Hello,

We run FPV racing arenas and training days and rent the aircraft to pilots. We need a racing quadcopter with a pilot's camera, delivered ready to fly except for the battery. We expect to take 1,500 a year.

Our series is for craft of 210 mm between diagonally opposite motors, with propellers of up to 127 mm. With propellers and antenna fitted, each craft must stand in a case compartment 320 mm wide, 290 mm long and 170 mm high. It may weigh 550 g at most without its battery.

We already own the battery packs: four cells in series, 16.8 V when full, 1300 mAh, 160 g, 35 mm wide and 72 mm long, with XT60 plugs. Pilots need 40 N of static thrust in all, in bursts of up to two seconds in any twenty. The pilot's camera must set anywhere from level to 30° up and stay there. Some craft will also carry a recording camera of up to 100 g on a rubber-mounted tray of our own. Its three dampers fit 5.5 mm holes: two 25.6 mm apart, and the third 26.7 mm behind the middle of those two. Our radios work at 2.4 GHz and our goggles receive at 5.8 GHz.

They fly outdoors in dry weather, from 0 to 35 °C, and land on grass and dusty concrete. We don't fly in rain.

They also hit gates every day, and our own staff mend them. A crash usually ruins one corner. We must be able to replace that corner at the bench with hand tools and a soldering iron, and keep the rest of the craft. It must also accept the common racing spares that we stock: propellers with a 5 mm bore, motors with the 16 × 19 mm screw pattern, and flight control boards with holes on a 30.5 mm square.

Please send us a design that meets this.

Regards,
Fleet manager

The designer's answer:

**Four discs with a body between them**

At the brief's limits the craft takes off at 550 + 160 + 100 = 810 g, or 7.9 N, so 40 N is five times its weight. Each rotor has to give 10 N.

I take 126 mm propellers. On a square layout with a 210 mm diagonal the motors stand 148.5 mm apart, and each disc reaches to 11 mm from the middle line. The pack is 17.5 mm to each side of that line, so it can't sit between the discs. Hanging it under the belly would free it from the discs, but it would take every landing. I keep it on top and stretch the layout sideways, to 165 mm across and 130 mm fore and aft. The discs then end 19.5 mm from the middle line, and front and rear discs clear each other by 4 mm.

The pack is centred 13 mm behind the middle. Its rear corners, at y = 49, then clear the rear discs by 4 mm. The camera's side screws stand 16.1 mm out, which leaves 3.4 mm.

**Arms that may break**

One plate with four arms is the lightest frame, but one broken arm scraps it. I choose four separate arms, clamped between a bottom plate and a plate above.

Carbon fabric in epoxy, at 50 GPa and 550 MPa, competes with 6061. Aluminium is stiffer but about 1.7 times as heavy, and an arm that stays bent is as useless as a broken one. So arms, bottom plate, clamp plate, deck and roof are carbon.

An arm is 4 mm thick and 20.5 mm wide where it leaves the clamp, 62.5 mm from the motor:
- The weakest section runs through the two bolt holes, 68.5 mm from the motor, where 14.7 mm of width is left. Full thrust gives at most 10 × 68.5 / 39 mm³ = 18 MPa there.
- With a mean second moment of about 100 mm⁴, stiffness is 3 × 50,000 × 100 / 62.5³ = 61 N/mm, so the motor rises 0.16 mm.
- The arm breaks at those holes from about 550 × 39 / 68.5 = 313 N, after taking up 313² / (2 × 61) = 0.8 J.

The craft carries some 30 J at 10 m/s, so no sensible arm survives a gate. Replacing it has to be easy.

Two M3 bolts and a post screw hold each arm. Their clearance alone would let a motor swing about 2.4 mm each way, and two neighbours swinging together would use up the 4 mm between discs. So two 2.5 mm dowels, 14 mm apart, set each arm to 0.2°. That is 0.26 mm at the motor, and over 3 mm remains between the discs. At full thrust the bolts share 10 × 81 / 12.5 = 65 N.

The upper clamp plate is 2 mm of carbon, with the power board above it. The board, 2 mm of FR4, could do the clamping itself and save a layer and about 20 g. But a board cracked there can short the unfused pack and start a fire, and the brief wants all but the ruined corner kept. So the carbon plate bears the bolts and deck posts alone, and the board's holes clear them by 0.4 mm all round. Carbon conducts, so a 0.5 mm sheet of bare FR4 lies between plate and board, and the board's underside may carry only ground wherever the plate lies under it; its copper isn't drawn yet. Plate and sheet are open under the joints of the battery leads, capacitor and buzzer, which stand out below the board. The flight controller's four screws hold plate, sheet and board together.

**Ten newtons from a 126 mm disc**

Ideal power for 10 N through 0.0125 m² is 10 × √(10 / (2 × 1.225 × 0.0125)) = 181 W. A 22 × 6 mm stator at 2300 rpm/V gives 4.15 mN m per ampere: 0.08 N m at 20 A and 0.12 N m at 30 A. At 24,000 rpm that is 200 W and 300 W. The propeller would have to be 90% efficient at the rated torque, which it won't be, but only 60% at the peak. Full thrust is therefore a burst rating, as the brief allows.

The outrunner drives the propeller directly; a small geared motor would add teeth to break. Its shaft runs in two 684 bearings 20 mm apart. Thrust passes through the shaft's retaining screw into the lower bearing and on to a shoulder in the aluminium base. The propeller seats on a boss under an M5 nut. The arm has slots for motor screws 16 to 19 mm apart.

**Current and heat**

Four motors at 30 A draw 120 A through a plug rated at 60 A. The flight controller has to hold the sum to 60 A and let 120 A pass for two seconds in twenty. That is a firmware setting, made on every craft before delivery. I estimate that such a burst warms the leads by 33 K and the plug's contacts by 10 K. There is no fuse, because a blown one drops the craft.

One four-way speed controller in the middle would save wiring, but one failure would scrap all four channels. I put a separate controller on each arm, under the propeller's wash. Two 3.2 mΩ MOSFETs conduct at a time, so 20 A loses 20² × 0.0064 = 2.6 W, and about 3.7 W with switching. A small heat sink takes this out through the lid. I estimate 45 K over the air, and 13 K more after ten seconds at 30 A, so 93 °C on a 35 °C day.

**Boards, camera and antenna**

The flight controller stands on 12 mm nylon posts at 30.5 mm. Its upper sockets end 4.6 mm under the deck and its screws 2 mm; the deck rides on 25 mm posts. The video antenna's lobes stand 90 mm above the deck, clear of the pack. Two 65 mm front posts and two 32 mm roof posts carry the roof, which has three holes for the tray's rubber dampers. The camera hangs under the roof in a bent aluminium bracket. One pair of side screws is the pivot; the other runs in curved slots whose ends stop it at 0° and 30°.

Receiver, transmitter, camera module, stator, magnets and bearings are bought. The battery leads are tied to the deck's tail, so a pull on the plug doesn't reach their solder joints.

**Making 1,500 a year**

The carbon plates are routed from sheet, so each is a flat outline with plain holes. Posts and motor parts are turned from bar or tube. At 6,000 controller cases and 6,000 propellers a year, moulds are justified; those pieces get draft and no undercut that needs a slide.

**Putting it together, and taking a corner off**

Dowels go into the bottom plate and feet under it, then come arms, the soldered power board with the clamp plate screwed under it, bolts, deck posts, motors, controllers, flight controller, deck, camera with roof, antenna, and propellers last.

To change a corner, the fitter unsolders three leads at the power board and takes off the eight arm nuts, six post screws and two front-post screws. The bottom plate then drops off the dowelled arms. That is more work than one arm deserves, and it is the price of the dowels.

**Check against the brief**

- Diagonal 210 mm, propellers 126 mm of the 127 mm allowed: met.
- Compartment, 320 × 290 × 170 mm: met, at 291 × 256 × 153 mm.
- Mass, 550 g: my budget was 405 g, but the pieces add up to about 502 g. Met on that estimate, to be weighed.
- Thrust, 40 N in bursts: to be tested, with the current limit set.
- Pack: it fits, with 4 mm to the discs. A strap's double lap at the pack's side would leave only 0.6 mm, so lap and buckle belong on top. Two deck screws' heads, 1.65 mm high, stand under the pack and could pierce a cell and set it alight. So the pack lies on a 3 mm pad of solid polyurethane rubber, cut clear of the heads and glued to the deck; on silicone the glue wouldn't hold. Two straps pulled to 40 N press on it with 160 N; over 1,400 mm² and at 2 MPa it gives 0.2 mm, so over 1 mm stays between heads and pack.
- Camera, 0 to 30°: range met; whether it holds in a crash is to be tested.
- Recording camera: the place is there, with 5.5 mm holes at 25.6 and 26.7 mm; flight with 100 g on the roof is to be tested. The bracket's screws stand 5.8 mm above the roof, so the room under the tray has to be asked.
- Radio links at 2.4 and 5.8 GHz: equipment fitted, range to be tested. Which protocol the radios use is still a question to the buyer.
- Heat at 35 °C, cold at 0 °C, dust and grass: to be tested. The motors are open, and their bearings have only shields.
- Corner replaced with hand tools and an iron: possible, though slow. Whether the iron reaches the inner pads under the deck is to be tested. A sideways hit loads each dowel with up to 73.5 / 14 = 5.3 times its force; whether the bottom plate's holes outlast the arm has to be worked out. The arm bolts stand out 5.5 mm below, and burrs on their tips would hinder the nuts, so four 8 mm feet under the bottom plate take the landings. Whether the feet's glue holds in daily crashes is to be tested.
- Spares: all three patterns fit (5 mm shaft, slots for 16 to 19 mm, posts at 30.5 mm), but a flight control board of another kind needs its harness rewired and the current limit set.

The weak spot that I watch most is vibration. With about 55 g on its tip, an arm's first mode is √(61,000 / 0.055) / 2π = 168 Hz at best, and hover at 9,700 to 10,400 rpm, the latter with the recording camera, is 161 to 173 Hz. The bells have to be balanced well. But hover sits on the resonance, and balancing doesn't move it, so the arm has to change before release: 5 mm thick, its mode would rise to 168 × 1.25^1.5 = 235 Hz at best.

design.py (build123d, millimetres) builds the pieces and their assembly, and ends with product, the parts list, where each made piece names the folder of its shop programs. Its other words: bodies: what moves as one, the first standing still; joins: how the copies of a body hold; joints: a tree, each at 0 in the pose drawn; holds_by: the pair that keeps a setting, or hand, or load; flexible: thin and springy; stops: copies that meet at the end of a range; cables: drawn only; order: each copy with the way it comes from, and how far; show: about six seconds of the product at work; in_place: wound, tied or threaded where it sits; carries: the load of its use; yearly: how many are made in a year; spec: the ratings, loads, sizes and flows of such a product; drives: what moves each axis; tools: tool points with their payload; balances: it walks, flies, swims or balances. Part 1 of 2:

FILE: design.py
"""210 mm FPV racing quadcopter. The nose points to -y; +x is the craft's left side."""

from math import asin, cos, degrees, radians, sin, tan

from build123d import *


# ---------------------------------------------------------------- frame
# Bottom plate, arms, clamp plate, deck and roof: 3K carbon fabric in epoxy, laid 0/90 and cured hot, with the fibres along each piece.
# The sheet is certified to 50 GPa and 550 MPa in bending; no glass or phenolic laminate may replace it.
# Cut edges are dressed by hand, washed and sealed with a wipe of thin epoxy; the holes stay bare.
LAMINATE = "carbon fibre laminate"
MOTOR_X, MOTOR_Y = 82.5, 65
ARM_ANGLE = 28
BOTTOM_T, ARM_T, CLAMP_T, SHEET_T, POWER_T, DECK_T, ROOF_T = 2.5, 4, 2, 0.5, 2, 2, 3
DECK_POST_L, ROOF_POST_L = 25, 32
LANDING_FOOT_D, LANDING_FOOT_H, FRONT_FOOT, REAR_FOOT = 10, 8, (12, -76.5), (15.5, 52)
BOTTOM_Z = LANDING_FOOT_H  # the craft stands on its landing feet, which keep the arm bolts' tips 2.5 off the ground
ARM_Z = BOTTOM_Z + BOTTOM_T
CLAMP_Z = MOTOR_Z = ARM_Z + ARM_T
CLAMP_TOP = CLAMP_Z + CLAMP_T
POWER_Z = CLAMP_TOP + SHEET_T  # the insulating sheet keeps the board off the carbon
POWER_TOP = POWER_Z + POWER_T
DECK_Z = CLAMP_TOP + DECK_POST_L
DECK_TOP = DECK_Z + DECK_T
ROOF_Z = DECK_TOP + ROOF_POST_L
ROOF_TOP = ROOF_Z + ROOF_T
FRONT_POST_L = ROOF_Z - ARM_Z
POST_D, POST_TAP, POST_DRILL, POST_CHAMFER = 5, 8, 10, 0.3
POST_X, FRONT_POST_Y, ROOF_POST_Y, TAIL_POST_Y = 14, -90, -51, 68
M2_CLEAR, M25_CLEAR, M3_CLEAR = 2.2, 2.7, 3.2
HEAD_CLEAR, POST_CLEAR = 6.5, 5.8  # the power board's holes round the arm bolts' heads and the deck posts
BOLT_ALONG, BOLT_ACROSS, POST_ALONG = -68.5, 5.5, -76  # on an arm, from its motor
DOWEL_ALONG, DOWEL_ACROSS, DOWEL_D, DOWEL_L, DOWEL_FIT = -73.5, 7, 2.5, 6, 0.02  # two dowels clock each arm to 0.2 degrees
EAR_ALONG, EAR_ACROSS = -62.5, 10.5
MOUNT_SHORT, MOUNT_LONG = 16, 19  # motor screws: the 16 x 19 pattern of 22xx motors
SHAFT_RELIEF_D = 7
ARM_HALF = [(15.5, 6.5, 4), (9, 12.8, 5), (-8, 12.8, 6), (-14.5, 8, 5), (-74, 10.8, 3), (-81, 5, 3)]  # along, across, radius
BODY_HALF, WAIST_HALF, WAIST_Y = 17.8, 19.2, 18.5
NOSE_Y, NOSE_LIP, NOSE_LIP_HALF, TAIL_Y, POWER_FRONT_Y = -93.5, 0.8, 11.5, 76, -41
NOSE_WINDOW, NOSE_WINDOW_Y = (15.5, 15), -62.5
BELLY_WINDOWS = [(0, 20, 22), (-30, 9, 14), (30, 9, 14), (58, 19, 31)]  # y, width, length; the last one clears the battery leads' joints
DOGBONE_L, DOGBONE_W, DOGBONE_D, NOSE_DOGBONE_Y, ROOF_DOGBONE_Y = 8.5, 1.8, 2.4, -82.5, -68.5
DECK_TAIL_Y = 83
DECK_HALF = [(18.2, -55, 3.5), (18.2, 69, 8), (12.5, DECK_TAIL_Y, 4)]
STRAP_X, STRAP_SLOT_W = 14.5, 2.5
STRAP_SLOTS = [(0, 27), (46, 25)]  # y, length
DECK_SLOT, DECK_SLOT_Y = (15.5, 5), 12.5
DECK_WINDOW, DECK_WINDOW_Y = (14, 20), 36
TIE_HOLE_D, DECK_TIE_HOLES = 2, [(10.3, 33.5), (6.5, 65.5), (6.5, 80.5)]
ROOF_HALF = [(5.5, -77.5, 5), (9, -84.5, 6), (10.3, -94.5, 2.5), (17.5, -94.5, 3.5), (17.5, -47, 3.5)]
DAMPER_D, DAMPER_HOLES = 5.5, [(-12.8, -80.7), (12.8, -80.7), (0, -54)]
ROOF_SLOT, ROOF_SLOT_Y = (16, 4.5), -62.3
ROOF_PIN_D, ROOF_PIN_Y = 1.6, -76.4
STUD_X, STUD_Y = 10, -72.5

# ---------------------------------------------------------------- motor (heights from its foot
BASE_D, BASE_FOOT_D, BASE_TAPER_H, BASE_H, BASE_BORE, BASE_FLOOR = 27, 25, 3.5, 10.5, 25, 3.5
BASE_WINDOW, BASE_WINDOW_Z, BASE_WINDOWS = (15.5, 3.8), 7.3, 4
BASE_POCKET_D, BASE_POCKET_R = 5, 9
TUBE_FOOT_D, TUBE_D, TUBE_TOP, TUBE_BORE = 12, 11, 27, 8
BEARING_BORE, BEARING_D, BEARING_W, LOWER_BEARING_Z = 4, 9, 4, 3  # 684 ZZ
UPPER_BEARING_Z = TUBE_TOP - BEARING_W
BALL_TRACK_D, BALL_D = 6.5, 1.6
LEAD_IN = 0.3
STATOR_D, STATOR_H, STATOR_Z, SLOTS = 22, 6, 14, 12
YOKE_D, TOOTH_W, SHOE_T, SLOT_MOUTH = 13.4, 2.1, 0.7, 1.3
COIL_T, COIL_END, COIL_IN, COIL_OUT = 0.7, 2, 7, 10  # eight turns a tooth, in delta
BELL_D, RING_BORE, RING_Z, RING_H = 28, 26.4, 11, 11.5
BACK_IRON_BORE, BACK_IRON_RAMP = 25.6, 1  # the ring is thicker behind the magnets, where it carries their flux
POLES, MAGNET_T, MAGNET_H, MAGNET_W = 14, 1.5, 7, 4.3
NOTCH_H, NOTCH_W = 1, MAGNET_W + 0.1  # a notch in the cap's spigot places each magnet
GLUE_GAP, BEARING_PRESS, SHAFT_PRESS, RING_PRESS = 0.02, 0.01, 0.03, 0.06  # the bearings' seats are bored to a gauge
JOURNAL_D = BEARING_BORE - 0.01  # the bell slides into its bearings by hand
CAP_Z = RING_Z + RING_H
SPIGOT_H, CAP_BORE, CAP_TOP_D, CAP_CEILING, CAP_TOP, CAP_CROWN = 2, 24.6, 27.2, 29, 30, 0.5
MAGNET_Z, BACK_IRON_TOP = CAP_Z - SPIGOT_H - MAGNET_H, CAP_Z - SPIGOT_H - NOTCH_H - 0.1
CAP_WINDOW, CAP_WINDOW_R, CAP_WINDOW_Z, CAP_WINDOWS = (9.5, 4.6), 2, 25.9, 6
BOSS_D, BOSS_TOP, SEAT_D = 12.5, 33.5, 5.5
SHAFT_TOP, SHAFT_D, SHAFT_STEP_D, COLLAR_D, COLLAR_H = 54, 5, 5.4, 8, 1.5
SHAFT_THREAD_L, SHAFT_TAP, SHAFT_DRILL = 16, 6, 7.5  # M5 propeller thread, which clamps hubs from 5.5 high; M2 for the retaining screw
WASHER_T, END_PLAY = 0.3, 0.1
SHAFT_FOOT = LOWER_BEARING_Z - END_PLAY  # the retaining screw seats on the shaft and can't squeeze the bearings

# ---------------------------------------------------------------- propeller
PROP_D, BLADES, HUB_D, HUB_H, HUB_BORE = 126, 3, 13.5, 10, 5.1
BLADE_Z, EDGE_LAND, TIP_R, ROOT_R, HUB_EDGE_R = 4.7, 0.6, 5, 1.2, 0.4
BLADE = [  # radius, leading edge, trailing edge, blade angle, thickness; flattened to the 4 inch pitch that the motor can turn
    (4, 4.4, 4.4, 40, 2.4), (12.5, 6.1, 6.2, 36, 2.1), (21, 7.1, 6.5, 31, 1.9), (29.5, 7.8, 6.3, 27, 1.7),
    (38, 8, 5.7, 23, 1.6), (46.5, 7, 4.8, 19, 1.4), (55, 5.3, 3.6, 17, 1.3), (63.5, 3, 2.1, 15, 1.2)]
HUB_CORE_D, HUB_CORE_R, HUB_CORE_H, HUB_DRAFT = 1.8, 4.7, 8.5, 0.6  # coring under the hub

# ---------------------------------------------------------------- speed controller
ESC_ALONG = -40
CASE_L, CASE_W, CASE_SEAM, CASE_H, CASE_WALL, CASE_R, DRAFT = 33.5, 17.5, 7, 12, 1.1, 1.2, 1
SHUT_OFF = 3.5  # the lean of edges along which the mould's halves shut on each other
CASE_MOUTH_W, CASE_MOUTH_Z, CASE_EDGE_R = 13, (4.6, 9), 0.3
LATCH_W, LATCH_T, LATCH_FOOT, BARB_W, BARB_OUT, BARB_Z, BARB_H, LATCH_PLAY = 14, 1.1, 1.4, 6.8, 1.25, 3.2, 2.5, 0.2
HINGE_X, HINGE_W, HINGE_T, LUG_W, LUG_OUT, LUG_H, LID_SWING = 9.5, 7.5, 1.2, 4.8, 0.9, 1, 10
RIB_W, RIB_OUT, LEDGE_Y = 1.2, 1.4, 5.5
ESC_BOARD, ESC_BOARD_T, ESC_BOARD_Z = (30.8, 14.8), 1.2, 3.4
ESC_SUPPLY_X, ESC_SUPPLY_Y = -12.6, 4.4  # solder pads
BRIDGE_X, BRIDGE_PITCH, FET_Y, FET_SIZE, FET_H = 2, 5.7, 4, 3.3, 0.8  # three half bridges, each with its motor lead between its two MOSFETs
SINK_L, SINK_W, SINK_WALL, SINK_R, SINK_PLAY = 21, 11.5, 0.9, 0.4, 0.25  # the heat sink's plate lies flush in the lid, under the label
GAP_PAD, GAP_PAD_T, GAP_PAD_SQUEEZE = (20, 3.1), 1.75, 0.4  # squeezed so far once the pads have lifted the lid against its latch and lugs
SINK_FOOT = ESC_BOARD_Z + ESC_BOARD_T + FET_H + GAP_PAD_T - GAP_PAD_SQUEEZE - LATCH_PLAY
TAPE, TAPE_T = (26, 14), 1

# ---------------------------------------------------------------- boards
STACK_PITCH, STACK_POST_L = 30.5, 12  # the standard 30.5 mm board stack
FC_SIZE, FC_T, FC_R = 38, 1.6, 3.5
FC_Z = POWER_TOP + STACK_POST_L
SIDE_SOCKET_Y, POWER_SOCKET_X = -2.5, 16.5
BUZZER_AT, CAPACITOR_AT = (14, 53), (0, 27.5)
BATTERY_PAD_X, BATTERY_PAD_Y = 5, 71.5
JOINT_HOLE_D, JOINT_NOTCH, JOINT_NOTCH_Y = 12, (19, 14), 73  # openings under the soldered joints; the notch runs out through the tail
PLUS_PAD, SIGNAL_PAD, MINUS_ALONG = (11, 36.5), (21.5, 23), -65  # where each speed controller's leads are soldered
RECEIVER, RECEIVER_Y = (15, 19, 4), -30.5
VTX, VTX_AT = (22, 20, 7), (-4.5, 49.5)
MODULE_TAPE = (14, 18)
XT60_AT, XT60_PITCH = (-7.5, 100, 126.5), 7.2
LEAD_D, LEAD_SLEEVE_T, LEAD_SLEEVE_Z, LEAD_SLEEVE_H, TIE_W, TIE_T, TIE_HEAD = 3.2, 0.6, 36.5, 10, 1.8, 0.8, (3.6, 3.6, 3)
TIE_AT, TIE_R = (-DECK_TIE_HOLES[-1][0], DECK_TIE_HOLES[-1][1]), LEAD_D / 2 + LEAD_SLEEVE_T + TIE_T / 2
LEADS = [(TIE_AT[0] - TIE_R, DECK_TAIL_Y + LEAD_SLEEVE_T + k * LEAD_D) for k in (0.5, 1.5)]  # where the battery leads are tied to the deck's tail
BATTERY_Y = 13  # a pack 72 long ends under the rear strap, clear of the rear discs
PACK_PAD, PACK_PAD_T = (24, 68), 3
PACK_PAD_WINGS = [(-18, 34, 8), (19.75, 34, 11.5)]  # y, width, length: clear of the straps and of the two screw heads under the pack

# ---------------------------------------------------------------- camera (x across, y up, z forward, from its pivot)
CAMERA_Y, CAMERA_Z, CAMERA_TILT, TILT_MAX = -66, 52, 20, 30
CAMERA_W, CAMERA_LOW, CAMERA_HIGH, CAMERA_BACK, CAMERA_FRONT, CAMERA_R = 26, -23.5, 14, -5, 6, 2
CAMERA_MID = (CAMERA_LOW + CAMERA_HIGH) / 2
HOLDER, HOLDER_UP, HOLDER_FRONT, LENS_UP, CAMERA_BEVEL = (18, 24), 1, 12, 2.5, 0.4
LENS_THREAD, LENS_PITCH = 12, 0.5  # S-mount, M12 x 0.5
LENS_D, LENS_FRONT, LOCK_RING_D, LOCK_RING_H, GLASS_D = 16.5, 26.5, 16, 3.5, 11.5
POCKET, POCKET_R, POCKET_FLOOR = (19, 27), 2.5, 4.8
CAMERA_WALL = CAMERA_FRONT - POCKET_FLOOR
SIDE_RELIEFS, SIDE_RELIEF_W = [(-6.4, 7.8), (5.6, 6.2)], CAMERA_W - 2 * CAMERA_WALL  # y, length: they lighten the walls beside the side screws
HOLDER_RELIEF, HOLDER_RELIEF_Y = (HOLDER[0] - 2 * CAMERA_WALL, 5.2), -7.2  # it lightens the holder under the lens
SENSOR_TAB, SENSOR_SEAT, SENSOR_T, SENSOR_SCREW_Y, SENSOR_PLUG_H = (13, 35), -2, 1.2, 15.3, 4.3
COVER_T, COVER_SCREW_X, COVER_SCREW_Y, COVER_TAP, COVER_DRILL = 1, 9.3, 16, 4.5, 6
COVER_WINDOW, COVER_WINDOW_Y = (7, 4), -15
LOCK_R, LOCK_ANGLE, WAVE_T = 13, 10, 0.5
BRACKET_T, BRACKET_R = 1.2, 1.2
CHEEK = [(-77, ROOF_Z), (-77, 68.5), (-75, 35), (-60.5, 35), (-60.5, 58.5), (-66, 68.5), (-66, ROOF_Z)]  # y, z
CHEEK_R = 4

# ---------------------------------------------------------------- antenna and straps
ANTENNA_Y, ANTENNA_SEAM, SMA_HOLE = 75, 131.5, 6.5  # SMA bulkhead, 1/4-36
DOME_D, DOME_H, SKIRT_H, DOME_WALL, BOWL_H, NECK_D, NECK_L, LIP_H = 33, 21, 8, 1.2, 5.5, 7.4, 17, 1.5
COAX_D, COAX_TOP, SLEEVE_TOP, SMA_PLUG_Z, SMA_PLUG_H = 3.8, 133.5, 95.5, 49.5, 9
LOBE_WIRE, LOBE_R, LOBE_BEND_R, LOBE_ANGLE, LOBE_TILT, LOBES = 0.8, 14.7, 1.2, 105, 45, 3  # a 5.8 GHz cloverleaf, 52 of wire a lobe
LOBE_START, LOBE_END, LOBE_ASIDE = 1.3, 2, 0.8
LOBE_SKEW = degrees(asin(LOBE_BEND_R / (LOBE_R - LOBE_BEND_R)))
LOBE_LEG = (LOBE_R - LOBE_BEND_R) * cos(radians(LOBE_SKEW))
STRAP_W, STRAP_T, STRAP_LAP_T = 15, 1.2, 3.4
BUCKLE_H, BUCKLE_T, BUCKLE_BAR, BUCKLE_PITCH = 21, 4.4, 2.2, 14
FRONT_STRAP = dict(y=-0.5, buckle=(16.8, 67.5), slack=[(-14.9, 60.5), (-14.8, 74.5), (-12.6, 87.5)],  # x, z
                   lap=[(-13.2, 87), (-8.3, 97), (-2.5, 102.5), (3.4, 104.9), (10, 104.5), (15.4, 99.5), (18, 89.5)])
REAR_STRAP = dict(y=41.5, buckle=(18, 76.5), slack=[(-15.9, 53.5), (-19.8, 66.5), (-19, 83.5)],  # at the front of its slots, away from the rear discs
                  lap=[(-19.6, 82.5), (-13.5, 93), (-6.5, 98.5), (-0.5, 100), (7, 97.5), (14.2, 89.5)])

# name, side, end, sense (1: anticlockwise from above), angle of one blade
ROTORS = [("rear right", -1, 1, -1, -2), ("front right", -1, -1, 1, -8), ("front left", 1, -1, -1, -51), ("rear left", 1, 1, 1, -32)]
MIXER = ["rear right", "front right", "rear left", "front left"]  # the flight controller's outputs 1 to 4, in the standard quad-X order
FOOT = (Align.CENTER, Align.CENTER, Align.MIN)


def arm_place(side, end, z=0):
    """A motor's foot, with x pointing outward along its arm."""
    return Pos(side * MOTOR_X, end * MOTOR_Y, z) * Rot(0, 0, end * (ARM_ANGLE if side > 0 else 180 - ARM_ANGLE))


def on_arm(along, across, side=1, end=1):
    """A point of an arm in plan; across counts toward the craft's waist."""
    a = radians(ARM_ANGLE)
    return side * (MOTOR_X + along * cos(a) + across * sin(a)), end * (MOTOR_Y + along * sin(a) - across * cos(a))


def polar(r, angle):
    return r * cos(radians(angle)), r * sin(radians(angle))


def pair(x, y):
    return [(-x, y), (x, y)]


def mirrored(half):
    return half + [(-x, y, r) for x, y, r in reversed(half)]


CORNERS = [(side, end) for _, side, end, _, _ in ROTORS]
ARM_BOLTS = [on_arm(BOLT_ALONG, k * BOLT_ACROSS, *c) for c in CORNERS for k in (-1, 1)]
DOWELS = [on_arm(DOWEL_ALONG, k * DOWEL_ACROSS, *c) for c in CORNERS for k in (-1, 1)]
TAIL_POSTS, FRONT_POSTS, ROOF_POSTS = pair(POST_X, TAIL_POST_Y), pair(POST_X, FRONT_POST_Y), pair(POST_X, ROOF_POST_Y)
DECK_POSTS = [on_arm(POST_ALONG, 0, *c) for c in CORNERS] + TAIL_POSTS
STACK = [(side * STACK_PITCH / 2, end * STACK_PITCH / 2) for side, end in CORNERS]
MOUNT_HOLES = [polar(d / 2, 45 + 90 * k) for k, d in enumerate((MOUNT_SHORT, MOUNT_LONG) * 2)]
STUDS = pair(STUD_X, STUD_Y)
LANDING_FEET = pair(*FRONT_FOOT) + pair(*REAR_FOOT)
COVER_SCREWS = [(side * COVER_SCREW_X, CAMERA_MID + end * COVER_SCREW_Y) for side, end in CORNERS]
SENSOR_SCREWS = [(0, CAMERA_MID + k * SENSOR_SCREW_Y) for k in (-1, 1)]
BRIDGES = [BRIDGE_X + k * BRIDGE_PITCH for k in (-1, 0, 1)]
FETS = [(x, k * FET_Y) for x in BRIDGES for k in (1, -1)]
SIDE_SCREWS = [(0, 0), (-LOCK_R * cos(radians(LOCK_ANGLE)), -LOCK_R * sin(radians(LOCK_ANGLE)))]  # up, forward
EARS = [(*on_arm(EAR_ALONG, -EAR_ACROSS, 1, -1), 1.5), (*on_arm(EAR_ALONG, EAR_ACROSS, 1, -1), 3), (WAIST_HALF, -WAIST_Y, 10),
        (WAIST_HALF, WAIST_Y, 10), (*on_arm(EAR_ALONG, EAR_ACROSS), 3), (*on_arm(EAR_ALONG, -EAR_ACROSS), 8)]
TAIL = [(21.5, 58, 6), (BODY_HALF + 0.5, 63, 6), (BODY_HALF + 0.5, TAIL_Y, 4)]


def rounded(corners):
    """A polygon of (x, y, radius) corners."""
    with BuildSketch() as sketch:
        with BuildLine():
            Polyline(*[c[:2] for c in corners], close=True)
        make_face()
        for x, y, r in corners:
            if r:
                fillet(sketch.vertices().sort_by_distance((x, y, 0))[0], r)
    return sketch.sketch


def half_section(*points):
    """The half section (radius, height) of a turned piece."""
    with BuildSketch(Plane.XZ) as sketch:
        with BuildLine():
            Polyline(*points, close=True)
        make_face()
    return sketch.sketch


def dogbone(y):
    """The slot for the tab of a board camera's plate."""
    with BuildSketch() as sketch:
        with Locations((0, y)):
            Rectangle(DOGBONE_L, DOGBONE_W)
        with Locations(*pair(DOGBONE_L / 2, y)):
            Circle(DOGBONE_D / 2)
    return sketch.sketch


def tapped_hole(d, pitch, tap, drill):
    """A blind tapped hole that runs up from z = 0, with the drill's point."""
    core = (d - pitch) / 2
    with BuildPart() as hole:
        revolve(half_section((0, 0), (d / 2, 0), (d / 2, tap), (core, tap), (core, drill), (0, drill + core * tan(radians(31)))), Axis.Z)
    return hole.part


# ================================================================ frame
def make_bottom_plate():
    with BuildPart() as plate:
        nose = [(NOSE_LIP_HALF, NOSE_Y - NOSE_LIP, 1), (NOSE_LIP_HALF + 1.5, NOSE_Y, 2), (BODY_HALF, NOSE_Y, 3), (BODY_HALF, EARS[0][1], 1.5)]
        extrude(rounded(mirrored([*nose, *EARS, *TAIL])), BOTTOM_T, dir=(0, 0, 1))
        with BuildSketch():
            with Locations((0, NOSE_WINDOW_Y)):
                RectangleRounded(*NOSE_WINDOW, 1.2)
            for y, width, length in BELLY_WINDOWS:
                with Locations((0, y)):
                    RectangleRounded(width, length, 3)
            with Locations(*ARM_BOLTS, *DECK_POSTS, *FRONT_POSTS):
                Circle(M3_CLEAR / 2)
            with Locations(*STACK):  # a key reaches the stack's screws
                Circle(M3_CLEAR / 2)
            with Locations(*DOWELS):
                Circle((DOWEL_D - DOWEL_FIT) / 2)
        extrude(amount=BOTTOM_T, mode=Mode.SUBTRACT)
        extrude(dogbone(NOSE_DOGBONE_Y), BOTTOM_T, mode=Mode.SUBTRACT)
    return plate.part


def make_arm():
    with BuildPart() as arm:
        extrude(rounded(ARM_HALF + [(x, -y, r) for x, y, r in reversed(ARM_HALF)]), ARM_T, dir=(0, 0, 1))
        with BuildSketch():
            Circle(SHAFT_RELIEF_D / 2)
            with PolarLocations((MOUNT_SHORT + MOUNT_LONG) / 4, 4, 45):
                SlotCenterToCenter((MOUNT_LONG - MOUNT_SHORT) / 2, M3_CLEAR)
            with Locations((BOLT_ALONG, BOLT_ACROSS), (BOLT_ALONG, -BOLT_ACROSS), (POST_ALONG, 0)):
                Circle(M3_CLEAR / 2)
            with Locations((DOWEL_ALONG, DOWEL_ACROSS), (DOWEL_ALONG, -DOWEL_ACROSS)):
                Circle((DOWEL_D + DOWEL_FIT) / 2)
        extrude(amount=ARM_T, mode=Mode.SUBTRACT)
    return arm.part


def make_deck():
    with BuildPart() as deck:
        extrude(rounded(mirrored(DECK_HALF)), DECK_T, dir=(0, 0, 1))
        with BuildSketch():
            for y, length in STRAP_SLOTS:
                with Locations(*pair(STRAP_X, y)):
                    SlotOverall(length, STRAP_SLOT_W, rotation=90)
            with GridLocations(0, 2 * DECK_SLOT_Y, 1, 2):
                RectangleRounded(*DECK_SLOT, 1.2)
            with GridLocations(0, 2 * DECK_WINDOW_Y, 1, 2):
                RectangleRounded(*DECK_WINDOW, 1.2)
            with Locations(*DECK_POSTS, *ROOF_POSTS):
                Circle(M3_CLEAR / 2)
            with Locations(*[p for hole in DECK_TIE_HOLES for p in pair(*hole)]):
                Circle(TIE_HOLE_D / 2)
            with Locations((0, ANTENNA_Y)):
                Circle(SMA_HOLE / 2)
        extrude(amount=DECK_T, mode=Mode.SUBTRACT)
    return deck.part


def make_pack_pad():
    """It keeps the pack above the deck screws' heads."""
    with BuildPart() as pad:
        with BuildSketch():
            with Locations((0, BATTERY_Y)):
                RectangleRounded(*PACK_PAD, 2)
            for y, width, length in PACK_PAD_WINGS:
                with Locations((0, y)):
                    RectangleRounded(width, length, 2)
        extrude(amount=PACK_PAD_T)
    return pad.part


def make_roof():
    with BuildPart() as roof:
        extrude(rounded(mirrored(ROOF_HALF)), ROOF_T, dir=(0, 0, 1))
        with BuildSketch():
            with Locations(*FRONT_POSTS, *ROOF_POSTS):
                Circle(M3_CLEAR / 2)
            with Locations(*DAMPER_HOLES):  # for the rubber dampers of a recording camera's tray
                Circle(DAMPER_D / 2)
            with Locations(*STUDS):
                Circle(M2_CLEAR / 2)
            with Locations(*pair(STUD_X, ROOF_PIN_Y)):
                Circle(ROOF_PIN_D / 2)
            with Locations((0, ROOF_SLOT_Y)):
                SlotOverall(*ROOF_SLOT)
        extrude(amount=ROOF_T, mode=Mode.SUBTRACT)
        extrude(dogbone(ROOF_DOGBONE_Y), ROOF_T, mode=Mode.SUBTRACT)
    return roof.part


def post(length):
    with BuildPart() as part:
        Cylinder(POST_D / 2, length, align=FOOT)
        chamfer(part.edges().filter_by(GeomType.CIRCLE), POST_CHAMFER)
        with Locations(Pos(), Pos(0, 0, length) * Rot(180, 0, 0)):
            add(tapped_hole(3, 0.5, POST_TAP, POST_DRILL), mode=Mode.SUBTRACT)
    return part.part


def make_front_post():
    return post(FRONT_POST_L)


def make_roof_post():
    return post(ROOF_POST_L)


def make_deck_post():
    return post(DECK_POST_L)


def make_tail_spacer():
    with BuildPart() as spacer:
        Cylinder(POST_D / 2, ARM_T, align=FOOT)
        Hole(M3_CLEAR / 2)
    return spacer.part


# ================================================================ motor
def make_motor_base():
    seat, c = (BEARING_D - BEARING_PRESS) / 2, LEAD_IN
    with BuildPart() as base:
        revolve(half_section(
            (seat + c, 0), (BASE_FOOT_D / 2, 0), (BASE_D / 2, BASE_TAPER_H), (BASE_D / 2, BASE_H), (BASE_BORE / 2, BASE_H), (BASE_BORE / 2, BASE_FLOOR),
            (TUBE_FOOT_D / 2, BASE_FLOOR), (TUBE_FOOT_D / 2, STATOR_Z), (TUBE_D / 2, STATOR_Z), (TUBE_D / 2, TUBE_TOP - c), (TUBE_D / 2 - c, TUBE_TOP),
            (seat + c, TUBE_TOP), (seat, TUBE_TOP - c), (seat, UPPER_BEARING_Z), (TUBE_BORE / 2, UPPER_BEARING_Z),
            (TUBE_BORE / 2, LOWER_BEARING_Z + BEARING_W), (seat, LOWER_BEARING_Z + BEARING_W), (seat, c)), Axis.Z)
        with BuildSketch():
            with Locations(*MOUNT_HOLES):  # tapped M3
                Circle(1.5)
            with PolarLocations(BASE_POCKET_R, BASE_WINDOWS):
                Circle(BASE_POCKET_D / 2)
        extrude(amount=BASE_FLOOR, mode=Mode.SUBTRACT)
        with BuildSketch(*[Plane.YZ.rotated((0, 0, 360 / BASE_WINDOWS * k)).offset(BASE_POCKET_R) for k in range(BASE_WINDOWS)]):
            with Locations((0, BASE_WINDOW_Z)):
                SlotOverall(*BASE_WINDOW)
        extrude(amount=BASE_D / 2, mode=Mode.SUBTRACT)
    return base.part


def make_bell_cap():
    spigot, low, c = (RING_BORE + RING_PRESS) / 2, CAP_Z - SPIGOT_H - NOTCH_H, LEAD_IN
    with BuildPart() as cap:
        revolve(half_section(
            (CAP_BORE / 2, low), (spigot - c, low), (spigot, low + c), (spigot, CAP_Z), (BELL_D / 2, CAP_Z),
            (CAP_TOP_D / 2, CAP_TOP - 0.5), (CAP_TOP_D / 2 - 0.5, CAP_TOP), (BOSS_D / 2, CAP_TOP + CAP_CROWN), (BOSS_D / 2, BOSS_TOP - c), (BOSS_D / 2 - c, BOSS_TOP),
            (SEAT_D / 2, BOSS_TOP), (SEAT_D / 2, CAP_CEILING + c), (SEAT_D / 2 + c, CAP_CEILING), (CAP_BORE / 2, CAP_CEILING)), Axis.Z)
        with BuildSketch(*[Plane.YZ.rotated((0, 0, 360 / CAP_WINDOWS * k)).offset(STATOR_D / 2) for k in range(CAP_WINDOWS)]):
            with Locations((0, CAP_WINDOW_Z)):
                RectangleRounded(*CAP_WINDOW, CAP_WINDOW_R)
        extrude(amount=BELL_D / 2, mode=Mode.SUBTRACT)
        with BuildSketch(Plane.XY.offset(low)):
            with PolarLocations(spigot, POLES):
                Rectangle(2 * MAGNET_T, NOTCH_W)
        extrude(amount=NOTCH_H, mode=Mode.SUBTRACT)
    return cap.part


def make_flux_ring():
    seat, back = RING_BORE / 2, BACK_IRON_BORE / 2
    with BuildPart() as ring:
        revolve(half_section(
            (seat, RING_Z), (BELL_D / 2, RING_Z), (BELL_D / 2, CAP_Z), (seat, CAP_Z), (seat, BACK_IRON_TOP), (back, BACK_IRON_TOP),
            (back, MAGNET_Z), (seat, MAGNET_Z - BACK_IRON_RAMP)), Axis.Z)
    return ring.part


def make_motor_shaft():
    journal, seat, c = JOURNAL_D / 2, (SEAT_D + SHAFT_PRESS) / 2, LEAD_IN
    with BuildPart() as shaft:
        revolve(half_section(
            (0, SHAFT_FOOT), (journal - c, SHAFT_FOOT), (journal, SHAFT_FOOT + c), (journal, TUBE_TOP), (SHAFT_STEP_D / 2, TUBE_TOP),
            (SHAFT_STEP_D / 2, CAP_CEILING - COLLAR_H), (COLLAR_D / 2, CAP_CEILING - COLLAR_H), (COLLAR_D / 2, CAP_CEILING), (seat, CAP_CEILING),
            (seat, BOSS_TOP - 3 * c), (SHAFT_D / 2, BOSS_TOP - c), (SHAFT_D / 2, SHAFT_TOP - 0.6), (SHAFT_D / 2 - 0.6, SHAFT_TOP), (0, SHAFT_TOP)), Axis.Z)
        with Locations((0, 0, SHAFT_FOOT)):
            add(tapped_hole(2, 0.4, SHAFT_TAP, SHAFT_DRILL), mode=Mode.SUBTRACT)
    return shaft.part


def make_stator_core():
    with BuildPart() as core:
        with BuildSketch(Plane.XY.offset(STATOR_Z)):
            Circle(STATOR_D / 2)
            Circle(STATOR_D / 2 - SHOE_T, mode=Mode.SUBTRACT)
            with PolarLocations(STATOR_D / 2, SLOTS, 180 / SLOTS):
                Rectangle(4 * SHOE_T, SLOT_MOUTH, mode=Mode.SUBTRACT)
            Circle(YOKE_D / 2)
            with PolarLocations(0, SLOTS):
                Rectangle(STATOR_D / 2 - SHOE_T / 2, TOOTH_W, align=(Align.MIN, Align.CENTER))
            Circle(TUBE_D / 2 + GLUE_GAP, mode=Mode.SUBTRACT)
        extrude(amount=STATOR_H)
    return core.part


def make_stator_winding():
    with BuildPart() as winding:
        with BuildSketch(*[Plane.YZ.rotated((0, 0, 360 / SLOTS * k)).offset(COIL_IN) for k in range(SLOTS)]):
            with Locations((0, STATOR_Z + STATOR_H / 2)):
                SlotOverall(STATOR_H + 2 * COIL_END, TOOTH_W + 2 * COIL_T, rotation=90)
                Rectangle(TOOTH_W, STATOR_H, mode=Mode.SUBTRACT)
        extrude(amount=COIL_OUT - COIL_IN)
        with BuildSketch(Plane.XY.offset(STATOR_Z - COIL_END - 0.5)):  # the wires that join the coils
            Circle(COIL_IN + 1.5)
            Circle(COIL_IN + 0.5, mode=Mode.SUBTRACT)
        extrude(amount=1)
    return winding.part


def make_magnet():
    outer = BACK_IRON_BORE / 2 - GLUE_GAP
    with BuildPart() as magnet:
        with BuildSketch(Plane.XY.offset(MAGNET_Z)):
            Circle(outer)
            Circle(outer - MAGNET_T, mode=Mode.SUBTRACT)
            Rectangle(RING_BORE, MAGNET_W, align=(Align.MIN, Align.CENTER), mode=Mode.INTERSECT)
        extrude(amount=MAGNET_H)
    return magnet.part


def make_bearing_inner():
    with BuildPart() as ring:
        Cylinder(2.8, BEARING_W, align=FOOT)
        Hole(BEARING_BORE / 2)
        with Locations((0, 0, BEARING_W / 2)):  # the raceway
            Torus(BALL_TRACK_D / 2, BALL_D / 2 + 0.02, mode=Mode.SUBTRACT)
    return ring.part


def make_bearing_outer():
    with BuildPart() as ring:
        revolve(half_section((3.7, 0), (BEARING_D / 2, 0), (BEARING_D / 2, BEARING_W), (3.7, BEARING_W), (3.7, BEARING_W - 0.3),
                             (2.85, BEARING_W - 0.3), (2.85, 0.3), (3.7, 0.3)), Axis.Z)
        with Locations((0, 0, BEARING_W / 2)):
            Torus(BALL_TRACK_D / 2, BALL_D / 2)
    return ring.part


# ================================================================ propellers
def blade():
    """One blade along +x with a flat-bottomed aerofoil; its leading edge is toward +y."""
    with BuildPart() as part:
        for radius, lead, trail, angle, thickness in BLADE:
            slope = tan(radians(angle))
            crest = lead - 0.4 * (lead + trail)
            nose, tail = Vector(lead, BLADE_Z + lead * slope), Vector(-trail, BLADE_Z - trail * slope)
            land = Vector(0, EDGE_LAND / 2)
            with BuildSketch(Plane.YZ.offset(radius)):
                with BuildLine():
                    Polyline(tail + land, tail - land, nose - land, nose + land)
                    Spline(nose + land, Vector(crest, BLADE_Z + crest * slope + thickness / cos(radians(angle))) - land, tail + land)
                make_face()
        loft()
        with BuildSketch():  # bull nose
            with Locations((PROP_D / 2 - TIP_R, 0.4)):
                Rectangle(2 * TIP_R, 4 * TIP_R, align=(Align.MIN, Align.CENTER))
                Circle(TIP_R, mode=Mode.SUBTRACT)
        extrude(amount=HUB_H, mode=Mode.SUBTRACT)
        Cylinder(HUB_D / 2 - 0.2, 3 * HUB_H, rotation=(0, 0, 180))  # both faces blend into the hub
        fillet(part.edges(Select.NEW).sort_by(SortBy.LENGTH)[-2:], ROOT_R)
        with Locations((HUB_BORE / 2 + 1, 0, 0)):
            Box(PROP_D, 2 * HUB_D, HUB_H - 1.2 * HUB_EDGE_R, align=(Align.MIN, Align.CENTER, Align.MIN), mode=Mode.INTERSECT)
    return part.part


def make_propeller_ccw():
    with BuildPart() as propeller:
        draft = tan(radians(HUB_DRAFT))
        revolve(half_section((0, 0), (HUB_D / 2 - BLADE_Z * draft, 0), (HUB_D / 2, BLADE_Z), (HUB_D / 2 - (HUB_H - BLADE_Z) * draft, HUB_H), (0, HUB_H)), Axis.Z)
        fillet(propeller.edges().filter_by(GeomType.CIRCLE).sort_by(Axis.Z)[-1], HUB_EDGE_R)
        with PolarLocations(0, BLADES):
            add(blade())
        Cone(HUB_BORE / 2 + HUB_H * draft, HUB_BORE / 2, HUB_H, align=FOOT, mode=Mode.SUBTRACT)
        with PolarLocations(HUB_CORE_R, 2 * BLADES, 90 / BLADES):
            Cone(HUB_CORE_D / 2, HUB_CORE_D / 2 - HUB_CORE_H * draft, HUB_CORE_H, align=FOOT, mode=Mode.SUBTRACT)
    return propeller.part


def make_propeller_cw():
    with BuildPart() as propeller:
        add(make_propeller_ccw())
        mirror(about=Plane.XZ, mode=Mode.REPLACE)
    return propeller.part


def make_propeller_nut():
    with BuildPart() as nut:
        revolve(half_section((0, 0), (5.6, 0), (5.6, 0.9), (4, 1.8), (4, 8.3), (3.4, 9.2), (0, 9.2)), Axis.Z)
        with BuildSketch():
            RegularPolygon(4, 6, major_radius=False)
        extrude(amount=7.6)
        Hole(SHAFT_D / 2)
    return nut.part


# ================================================================ speed controller
def case_body(depth, inset=0):
    """The case's outside, or its room, from the seam up (+) or down (-)."""
    with BuildPart() as body:
        with BuildSketch(Plane.XY.offset(CASE_SEAM)):
            RectangleRounded(CASE_L - 2 * inset, CASE_W - 2 * inset, CASE_R - 0.7 * inset)
        extrude(amount=depth, taper=DRAFT)
        fillet(body.edges().group_by(Axis.Z)[0 if depth < 0 else -1], CASE_EDGE_R)
    return body.part


def side_profile(*points):
    """An outline (y, z) on the case's middle plane."""
    with BuildSketch(Plane.YZ) as sketch:
        with BuildLine():
            Polyline(*points, close=True)
        make_face()
    return sketch.sketch


def drafted(width, widest, draft=DRAFT):
    """A slab across x that narrows by the draft, above and below the height where it is widest."""
    half, lean = width / 2, CASE_H * tan(radians(draft))
    with BuildPart() as slab:
        with BuildSketch(Plane.XZ):
            add(rounded(mirrored([(half - lean, widest - CASE_H, 0), (half, widest, 0), (half - lean, widest + CASE_H, 0)])))
        extrude(amount=CASE_W, both=True)
    return slab.part


def flared(width, z):
    """A slab across x that has this width at the height z, and widens upward for the mould's shut-off."""
    return drafted(width + 2 * (CASE_H - z) * tan(radians(SHUT_OFF)), CASE_H, SHUT_OFF)


def latch_eye():
    """It runs out through the top, so that the mould needs no slide."""
    with BuildPart() as eye:
        with Locations((0, CASE_W / 2 - 1.5 * CASE_WALL, BARB_Z - LATCH_PLAY)):
            Box(LATCH_W, 5 * CASE_WALL, CASE_H, align=(Align.CENTER, Align.MIN, Align.MIN))
        add(flared(BARB_W + 2.5 * LATCH_PLAY, BARB_Z), mode=Mode.INTERSECT)
    return eye.part


def latch_room():
    """The lid has no wall behind the latch, so the latch bends over its whole height."""
    back, face, ceiling = CASE_W / 2 - 2 * CASE_WALL, CASE_W / 2 + LATCH_PLAY, CASE_H - CASE_WALL
    lean = (ceiling - CASE_SEAM) * tan(radians(SHUT_OFF))
    with BuildPart() as room:
        extrude(side_profile((back, 0), (face + CASE_SEAM * tan(radians(DRAFT)), 0), (face, CASE_SEAM), (face - lean, ceiling), (back, ceiling)), LATCH_W, both=True)
        fillet(room.edges().filter_by(Axis.X).group_by(Axis.Z)[-1].sort_by(Axis.Y)[-1], CASE_WALL / 2)  # the latch's root
        add(drafted(LATCH_W + 1 + 2 * lean, CASE_SEAM, SHUT_OFF), mode=Mode.INTERSECT)
    return room.part


def case_mouths():
    with BuildPart() as mouths:
        with Locations(*[(x, 0, CASE_MOUTH_Z[0]) for x in (-CASE_L / 2, CASE_L / 2)]):
            Box(3 * CASE_WALL, CASE_MOUTH_W, CASE_MOUTH_Z[1] - CASE_MOUTH_Z[0], align=FOOT)
    return mouths.part


def make_esc_case():
    wall = CASE_W / 2
    with BuildPart() as case:
        add(case_body(-CASE_SEAM))
        add(case_body(CASE_WALL - CASE_SEAM, CASE_WALL), mode=Mode.SUBTRACT)
        add(case_mouths(), mode=Mode.SUBTRACT)
        with Locations((0, 0, CASE_WALL / 2)):  # ledges under the board's ends
            with GridLocations(CASE_L - 2 * CASE_WALL - RIB_OUT + 0.4, 2 * LEDGE_Y, 2, 2):
                Box(RIB_OUT + 0.4, RIB_W, ESC_BOARD_Z - CASE_WALL / 2, align=FOOT)
        barb = side_profile((wall - 0.5, BARB_Z), (wall + BARB_OUT, BARB_Z), (wall + BARB_OUT, BARB_Z + 0.6), (wall - 0.5, BARB_Z + BARB_H + 0.9))
        add(extrude(barb, BARB_W, both=True, mode=Mode.PRIVATE) & flared(BARB_W, BARB_Z))
        face, foot, bar = -wall - LATCH_PLAY, CASE_SEAM - LUG_H, CASE_SEAM + LUG_H + LATCH_PLAY
        knuckle = side_profile((0.5 - wall, foot), (0.5 - wall, CASE_SEAM), (face, CASE_SEAM), (face, bar), (face - HINGE_T * tan(radians(LID_SWING)), bar + HINGE_T),
                               (face - HINGE_T, bar + HINGE_T), (face - HINGE_T, foot))
        for x in (-HINGE_X, HINGE_X):  # the lid's lugs hook under the knuckles at a slant, and the lid swings down
            extrude(Pos(x, 0, 0) * knuckle, HINGE_W / 2, both=True)
            with Locations((x, -wall, foot)):
                Box(LUG_W + 2 * LATCH_PLAY, 2 * HINGE_T, bar - foot, align=(Align.CENTER, Align.MAX, Align.MIN), mode=Mode.SUBTRACT)
    return case.part


def lid_posts():
    """A post in each corner holds the board down and locates the lid."""
    length, width, board = CASE_L - 2 * CASE_WALL - RIB_OUT, CASE_W - 2 * CASE_WALL - RIB_OUT, ESC_BOARD_Z + ESC_BOARD_T + LATCH_PLAY / 2
    with BuildPart() as posts:
        with BuildSketch(Plane.XY.offset(CASE_SEAM)):
            with GridLocations(length + 0.4, width + 0.4, 2, 2):
                RectangleRounded(RIB_OUT + 0.4, RIB_OUT + 0.4, CASE_EDGE_R)
        extrude(amount=CASE_H - CASE_SEAM - CASE_WALL / 2, taper=-DRAFT)
        with BuildSketch(Plane.XY.offset(CASE_SEAM)):
            with GridLocations(length - LATCH_PLAY, width - LATCH_PLAY, 2, 2):
                RectangleRounded(RIB_OUT - LATCH_PLAY, RIB_OUT - LATCH_PLAY, CASE_EDGE_R)
        extrude(amount=board - CASE_SEAM, taper=3 * DRAFT)
    return posts.part


def make_esc_lid():
    wall, height = CASE_W / 2, CASE_H - CASE_SEAM
    with BuildPart() as lid:
        back = wall + LATCH_T + 2 * LATCH_PLAY
        latch = side_profile((wall - 0.5, LATCH_FOOT), (back - 0.1, LATCH_FOOT), (back, CASE_SEAM), (back - 0.1, CASE_H - 0.8), (back - 0.9, CASE_H), (wall - 0.5, CASE_H))
        extrude(latch, LATCH_W, both=True)
        add(drafted(LATCH_W, CASE_SEAM), mode=Mode.INTERSECT)
        add(case_body(height))
        add(case_body(height - CASE_WALL, CASE_WALL), mode=Mode.SUBTRACT)
        add(case_mouths(), mode=Mode.SUBTRACT)
        add(latch_room(), mode=Mode.SUBTRACT)
        add(latch_eye(), mode=Mode.SUBTRACT)
        with Locations(*[(x, -wall, CASE_SEAM) for x in (-HINGE_X, HINGE_X)]):
            Box(LUG_W, 2 * LUG_OUT, LUG_H, align=FOOT)
        add(lid_posts())
        with BuildSketch(Plane.XY.offset(CASE_H)):  # the heat sink's window
            RectangleRounded(SINK_L + 2 * SINK_PLAY, SINK_W + 2 * SINK_PLAY, CASE_EDGE_R)
        extrude(amount=-CASE_WALL, mode=Mode.SUBTRACT)
    return lid.part


def sink_section():
    """In (y, z): the plate, a flange under the lid on each side, and two legs with feet. The motor leads run between the legs."""
    plate, ceiling, w, r = SINK_W / 2, CASE_H - CASE_WALL, SINK_WALL, SINK_R
    toe, heel = FET_Y - GAP_PAD[1] / 2, FET_Y + GAP_PAD[1] / 2
    return mirrored([(heel - w, ceiling, r), (heel - w, SINK_FOOT + w, r), (toe, SINK_FOOT + w, r), (toe, SINK_FOOT, r), (heel, SINK_FOOT, r), (heel, ceiling - w, r),
                     (plate + w, ceiling - w, r), (plate + w, ceiling, 0), (plate, ceiling, 0), (plate, CASE_H, r)])


def make_esc_sink():
    """It leads the MOSFETs' heat up through the lid, into the propeller's wash."""
    with BuildPart() as sink:
        extrude(Plane.YZ * rounded(sink_section()), SINK_L / 2, both=True)
    return sink.part


def make_gap_pad():
    with BuildPart() as pad:
        with BuildSketch():
            RectangleRounded(*GAP_PAD, 0.5)
        extrude(amount=GAP_PAD_T)
    return pad.part


def make_mosfet():
    with BuildPart() as mosfet:
        Box(FET_SIZE, FET_SIZE, FET_H, align=FOOT)
    return mosfet.part


def make_esc_board():
    with BuildPart() as board:
        with BuildSketch():
            RectangleRounded(*ESC_BOARD, 1)
        extrude(amount=ESC_BOARD_T)
    return board.part


def tape(size):
    with BuildPart() as pad:
        with BuildSketch():
            RectangleRounded(*size, 1.5)
        extrude(amount=TAPE_T)
    return pad.part


def make_esc_tape():
    return tape(TAPE)


def make_module_tape():
    return tape(MODULE_TAPE)


# ================================================================ boards and bought electrics
def board_layer(thickness, bolt_hole, post_hole, joints=True):
    """Clamp plate, insulating sheet and power board share an outline; the lower two are open under the board's soldered joints."""
    with BuildPart() as layer:
        extrude(rounded(mirrored([(11, POWER_FRONT_Y, 4), *EARS, *TAIL])), thickness, dir=(0, 0, 1))
        with BuildSketch():
            with Locations(*STACK):
                Circle(M3_CLEAR / 2)
            with Locations(*ARM_BOLTS):
                Circle(bolt_hole / 2)
            with Locations(*DECK_POSTS):
                Circle(post_hole / 2)
            if joints:
                with Locations(CAPACITOR_AT, BUZZER_AT):
                    Circle(JOINT_HOLE_D / 2)
                with Locations((0, JOINT_NOTCH_Y)):
                    RectangleRounded(*JOINT_NOTCH, 3)
        extrude(amount=thickness, mode=Mode.SUBTRACT)
    return layer.part


def make_clamp_plate():
    """It clamps the arms from above and bears the arm bolts and deck posts."""
    return board_layer(CLAMP_T, M3_CLEAR, M3_CLEAR)


def make_insulating_sheet():
    return board_layer(SHEET_T, HEAD_CLEAR, POST_CLEAR)


def make_power_board():
    return board_layer(POWER_T, HEAD_CLEAR, POST_CLEAR, joints=False)


def make_flight_controller():
    with BuildPart() as board:
        with BuildSketch():
            RectangleRounded(FC_SIZE, FC_SIZE, FC_R)
            with Locations(*STACK):
                Circle(M3_CLEAR / 2, mode=Mode.SUBTRACT)
        extrude(amount=FC_T)
    return board.part


def plugged_socket(depth, width, height):
    """A side-entry socket, its mouth at the origin and facing +x."""
    with BuildPart() as socket:
        Box(depth, width, height, align=(Align.MAX, Align.CENTER, Align.MIN))
        with Locations((0, 0, 0.4)):
            Box(1.8, width - 1.6, height - 1, align=(Align.MIN, Align.CENTER, Align.MIN))
        with Locations((0, 0, height - 0.6)):  # the plug's key
            Box(1.8, width / 3, 0.6, align=(Align.MIN, Align.CENTER, Align.MIN))
    return socket.part


def make_wide_socket():
    return plugged_socket(4.1, 15.8, 4.3)


def make_receiver_socket():
    return plugged_socket(4.1, 13.3, 4.3)


def make_small_socket():
    return plugged_socket(4.3, 5, 2.9)


def make_video_socket():
    return plugged_socket(4.3, 6, 2.9)


def make_buzzer():
    with BuildPart() as buzzer:
        Cylinder(6, 9.5, align=FOOT)
        fillet(buzzer.edges().sort_by(Axis.Z)[-1], 0.6)
        with Locations((0, 0, 9.5)):
            Hole(1, 1.5)
    return buzzer.part


def make_capacitor():
    with BuildPart() as can:
        Cylinder(5, 12.5, align=FOOT)
        fillet(can.edges().filter_by(GeomType.CIRCLE), 0.6)
    return can.part


def sleeved_module(size):
    with BuildPart() as module:
        Box(*size, align=FOOT)
        fillet(module.edges().filter_by(Axis.Y), 1)
    return module.part


def make_receiver():
    return sleeved_module(RECEIVER)


def make_video_transmitter():
    return sleeved_module(VTX)


def make_battery_plug():
    """XT60 with its pins in a keyed shroud."""
    with BuildPart() as plug:
        extrude(rounded([(-4, -7.8, 0.6), (4, -7.8, 0.6), (4, 5, 0.6), (1.5, 7.8, 0.6), (-1.5, 7.8, 0.6), (-4, 5, 0.6)]), 16, dir=(0, 0, 1))
        with BuildSketch(Plane.XY.offset(16)):
            Polygon((-3.3, -7.1), (3.3, -7.1), (3.3, 4.7), (1.2, 7.1), (-1.2, 7.1), (-3.3, 4.7), align=None)
            with GridLocations(0, XT60_PITCH, 1, 2):
                Circle(1.75, mode=Mode.SUBTRACT)
        extrude(amount=-8, mode=Mode.SUBTRACT)
    return plug.part

def make_lead_sleeve():
    """Shrunk over both battery leads where they pass the deck's edge."""
    with BuildPart() as sleeve:
        with BuildSketch(Plane.XY.offset(LEAD_SLEEVE_Z)):
            with Locations((Vector(LEADS[0]) + Vector(LEADS[1])) / 2):
                SlotCenterToCenter(LEAD_D, LEAD_D + 2 * LEAD_SLEEVE_T, rotation=90)
                SlotCenterToCenter(LEAD_D, LEAD_D, rotation=90, mode=Mode.SUBTRACT)
        extrude(amount=LEAD_SLEEVE_H)
    return sleeve.part


def make_cable_tie():
    """From its head over the deck, round the sleeve, back under the deck and up through the hole."""
    (x, front), (_, rear) = LEADS
    back, corner = (x, rear + TIE_R), (x - TIE_R, front - TIE_R * TIE_R / (front - TIE_AT[1]))
    with BuildLine() as over:
        FilletPolyline(TIE_AT, corner, (x - TIE_R, rear), radius=TIE_R)
        RadiusArc((x - TIE_R, rear), back, TIE_R)
    with BuildLine() as under:
        Line(TIE_AT, (x + TIE_R, rear))
        RadiusArc((x + TIE_R, rear), back, -TIE_R)
    with BuildPart() as tie:
        for path, z in ((over, DECK_TOP), (under, DECK_Z - TIE_W)):
            extrude(Pos(0, 0, z) * band(path.wire(), TIE_T), TIE_W, dir=(0, 0, 1))
        with BuildSketch(Plane.XY.offset(DECK_Z - TIE_W)):
            with Locations(back):
                Rectangle(TIE_W, TIE_T)
            with Locations(TIE_AT):
                Circle(TIE_W / 2)
        extrude(amount=DECK_T + 2 * TIE_W)
        with BuildSketch(Plane.XY.offset(DECK_TOP)):
            with Locations(TIE_AT):
                RectangleRounded(*TIE_HEAD[:2], 0.8)
        extrude(amount=TIE_HEAD[2])
    return tie.part


# ================================================================ camera
def make_camera_housing():
    with BuildPart() as housing:
        with BuildSketch(Plane.XY.offset(CAMERA_BACK)):  # the front's bevel runs round the sides and the foot, and out at the top
            with Locations((0, CAMERA_MID + CAMERA_R)):
                RectangleRounded(CAMERA_W, CAMERA_HIGH - CAMERA_LOW + 2 * CAMERA_R, CAMERA_R)
        extrude(amount=CAMERA_FRONT - CAMERA_BACK)
        chamfer(housing.edges().group_by(Axis.Z)[-1], CAMERA_BEVEL)
        with BuildSketch(Plane.XY.offset(CAMERA_BACK)):
            with Locations((0, CAMERA_MID)):
                RectangleRounded(CAMERA_W, CAMERA_HIGH - CAMERA_LOW, CAMERA_R)
        extrude(amount=CAMERA_FRONT - CAMERA_BACK, mode=Mode.INTERSECT)
        with BuildSketch(Plane.XY.offset(CAMERA_FRONT)):
            with Locations((0, HOLDER_UP)):
                RectangleRounded(*HOLDER, CAMERA_R)
        extrude(amount=HOLDER_FRONT - CAMERA_FRONT)
        chamfer(housing.edges().group_by(Axis.Z)[-1], CAMERA_BEVEL)
        with BuildSketch(Plane.XY.offset(CAMERA_BACK)):
            with Locations((0, CAMERA_MID)):
                RectangleRounded(*POCKET, POCKET_R)
            for y, length in SIDE_RELIEFS:
                with Locations((0, y)):
                    RectangleRounded(SIDE_RELIEF_W, length, POCKET_R)
        extrude(amount=POCKET_FLOOR - CAMERA_BACK, mode=Mode.SUBTRACT)
        with BuildSketch(Plane.XY.offset(POCKET_FLOOR)):
            with Locations((0, HOLDER_RELIEF_Y)):
                RectangleRounded(*HOLDER_RELIEF, POCKET_R)
        extrude(amount=HOLDER_FRONT - CAMERA_FRONT, mode=Mode.SUBTRACT)
        with BuildSketch(Plane.XY.offset(CAMERA_BACK)):  # seats for the sensor board's tabs
            with Locations((0, CAMERA_MID)):
                RectangleRounded(*SENSOR_TAB, POCKET_R)
        extrude(amount=SENSOR_SEAT - CAMERA_BACK, mode=Mode.SUBTRACT)
        with Locations((0, LENS_UP, 0)):
            Cylinder(LENS_THREAD / 2, HOLDER_FRONT, align=FOOT, mode=Mode.SUBTRACT)
        with Locations(*[(x, y, CAMERA_BACK) for x, y in COVER_SCREWS], *[(x, y, SENSOR_SEAT) for x, y in SENSOR_SCREWS]):
            add(tapped_hole(2, 0.4, COVER_TAP, COVER_DRILL), mode=Mode.SUBTRACT)
        with BuildSketch(Plane.YZ):  # tapped M2.5
            with Locations(*SIDE_SCREWS):
                Circle(1.25)
        extrude(amount=CAMERA_W / 2, both=True, mode=Mode.SUBTRACT)
    return housing.part


def make_camera_cover():
    with BuildPart() as cover:
        with BuildSketch():
            with Locations((0, CAMERA_MID)):
                RectangleRounded(CAMERA_W - 1, CAMERA_HIGH - CAMERA_LOW, CAMERA_R)
            with Locations(*COVER_SCREWS):
                Circle(M2_CLEAR / 2, mode=Mode.SUBTRACT)
            with Locations((0, COVER_WINDOW_Y)):
                RectangleRounded(*COVER_WINDOW, 0.5, mode=Mode.SUBTRACT)
        extrude(amount=COVER_T)
    return cover.part


def make_sensor_board():
    with BuildPart() as board:
        with BuildSketch():
            with Locations((0, CAMERA_MID)):
                RectangleRounded(POCKET[0] - 0.8, POCKET[1] - 0.3, POCKET_R)
                RectangleRounded(SENSOR_TAB[0] - 0.3, SENSOR_TAB[1] - 0.3, POCKET_R)
            with Locations(*SENSOR_SCREWS):
                Circle(M2_CLEAR / 2, mode=Mode.SUBTRACT)
        extrude(amount=SENSOR_T)
        with Locations((0, LENS_UP, SENSOR_T)):  # CCD
            Box(11, 10, 2.5, align=FOOT)
        with Locations((0, COVER_WINDOW_Y + 3.5, SENSOR_T)):  # video processor
            Box(9, 9, 1.2, align=FOOT)
        with Locations((0, COVER_WINDOW_Y, -SENSOR_PLUG_H)):  # keyed socket with its plug
            Box(COVER_WINDOW[0] - 1, COVER_WINDOW[1] - 1, SENSOR_PLUG_H, align=FOOT)
    return board.part


def make_lens():
    head = HOLDER_FRONT + LOCK_RING_H + 1.5
    with BuildPart() as lens:
        revolve(half_section((0, CAMERA_FRONT), (LENS_THREAD / 2, CAMERA_FRONT), (LENS_THREAD / 2, head), (LENS_D / 2 - 1, head + 1), (LENS_D / 2 - 1, head + 2.5),
                             (LENS_D / 2, head + 3), (LENS_D / 2, LENS_FRONT - 0.5), (LENS_D / 2 - 0.5, LENS_FRONT), (LENS_D / 2 - 1.3, LENS_FRONT),
                             (LENS_D / 2 - 1.3, LENS_FRONT - 0.4), (GLASS_D / 2, LENS_FRONT - 0.4), (GLASS_D / 2, LENS_FRONT - 2), (0, LENS_FRONT - 2)), Axis.Z)
        with Locations((0, 0, head + 3)):  # knurl
            with PolarLocations(LENS_D / 2, 40):
                Box(0.5, 0.6, 2.5, align=FOOT, mode=Mode.SUBTRACT)
    return lens.part


def make_lens_glass():
    with BuildPart() as glass:
        with BuildSketch(Plane.XZ):
            with BuildLine():
                Polyline((0, LENS_FRONT + 0.8), (0, LENS_FRONT - 2), (GLASS_D / 2, LENS_FRONT - 2), (GLASS_D / 2, LENS_FRONT - 0.6))
                TangentArc((0, LENS_FRONT + 0.8), (GLASS_D / 2, LENS_FRONT - 0.6), tangent=(1, 0))
            make_face()
        revolve(axis=Axis.Z)
    return glass.part


def make_lock_ring():
    with BuildPart() as ring:
        Cylinder(LOCK_RING_D / 2, LOCK_RING_H, align=FOOT)
        Hole(LENS_THREAD / 2)
        with PolarLocations(LOCK_RING_D / 2, 24):
            Box(0.6, 0.9, LOCK_RING_H, align=FOOT, mode=Mode.SUBTRACT)
    return ring.part


def cheek():
    """A cheek of the bracket in (y, z), with the pivot hole and the slot whose ends stop the tilt."""
    play = degrees((M25_CLEAR - 2.5) / 2 / LOCK_R)
    with BuildSketch() as sketch:
        add(rounded([(y, z, CHEEK_R if z < ROOF_Z else 0) for y, z in CHEEK]))
        with Locations((CAMERA_Y, CAMERA_Z)):
            Circle(M25_CLEAR / 2, mode=Mode.SUBTRACT)
        with BuildLine(mode=Mode.PRIVATE):
            sweep_of_screw = CenterArc((CAMERA_Y, CAMERA_Z), LOCK_R, LOCK_ANGLE - 90 - TILT_MAX + play, TILT_MAX - 2 * play)
        SlotArc(sweep_of_screw, M25_CLEAR, mode=Mode.SUBTRACT)
    return sketch.sketch


def make_camera_bracket():
    inner, outer = CAMERA_W / 2, CAMERA_W / 2 + BRACKET_T
    with BuildPart() as bracket:
        section = rounded(mirrored([(inner, ROOF_Z - BRACKET_T, BRACKET_R), (inner, DECK_POST_L, 0), (outer, DECK_POST_L, 0), (outer, ROOF_Z, BRACKET_R + BRACKET_T)]))
        extrude(Plane.XZ * section, -FRONT_POST_Y, dir=(0, -1, 0))
        extrude(Plane.YZ * cheek(), outer, both=True, mode=Mode.INTERSECT)
        with Locations(*[(x, y, ROOF_Z) for x, y in STUDS]):
            Hole(M2_CLEAR / 2, BRACKET_T)
    return bracket.part
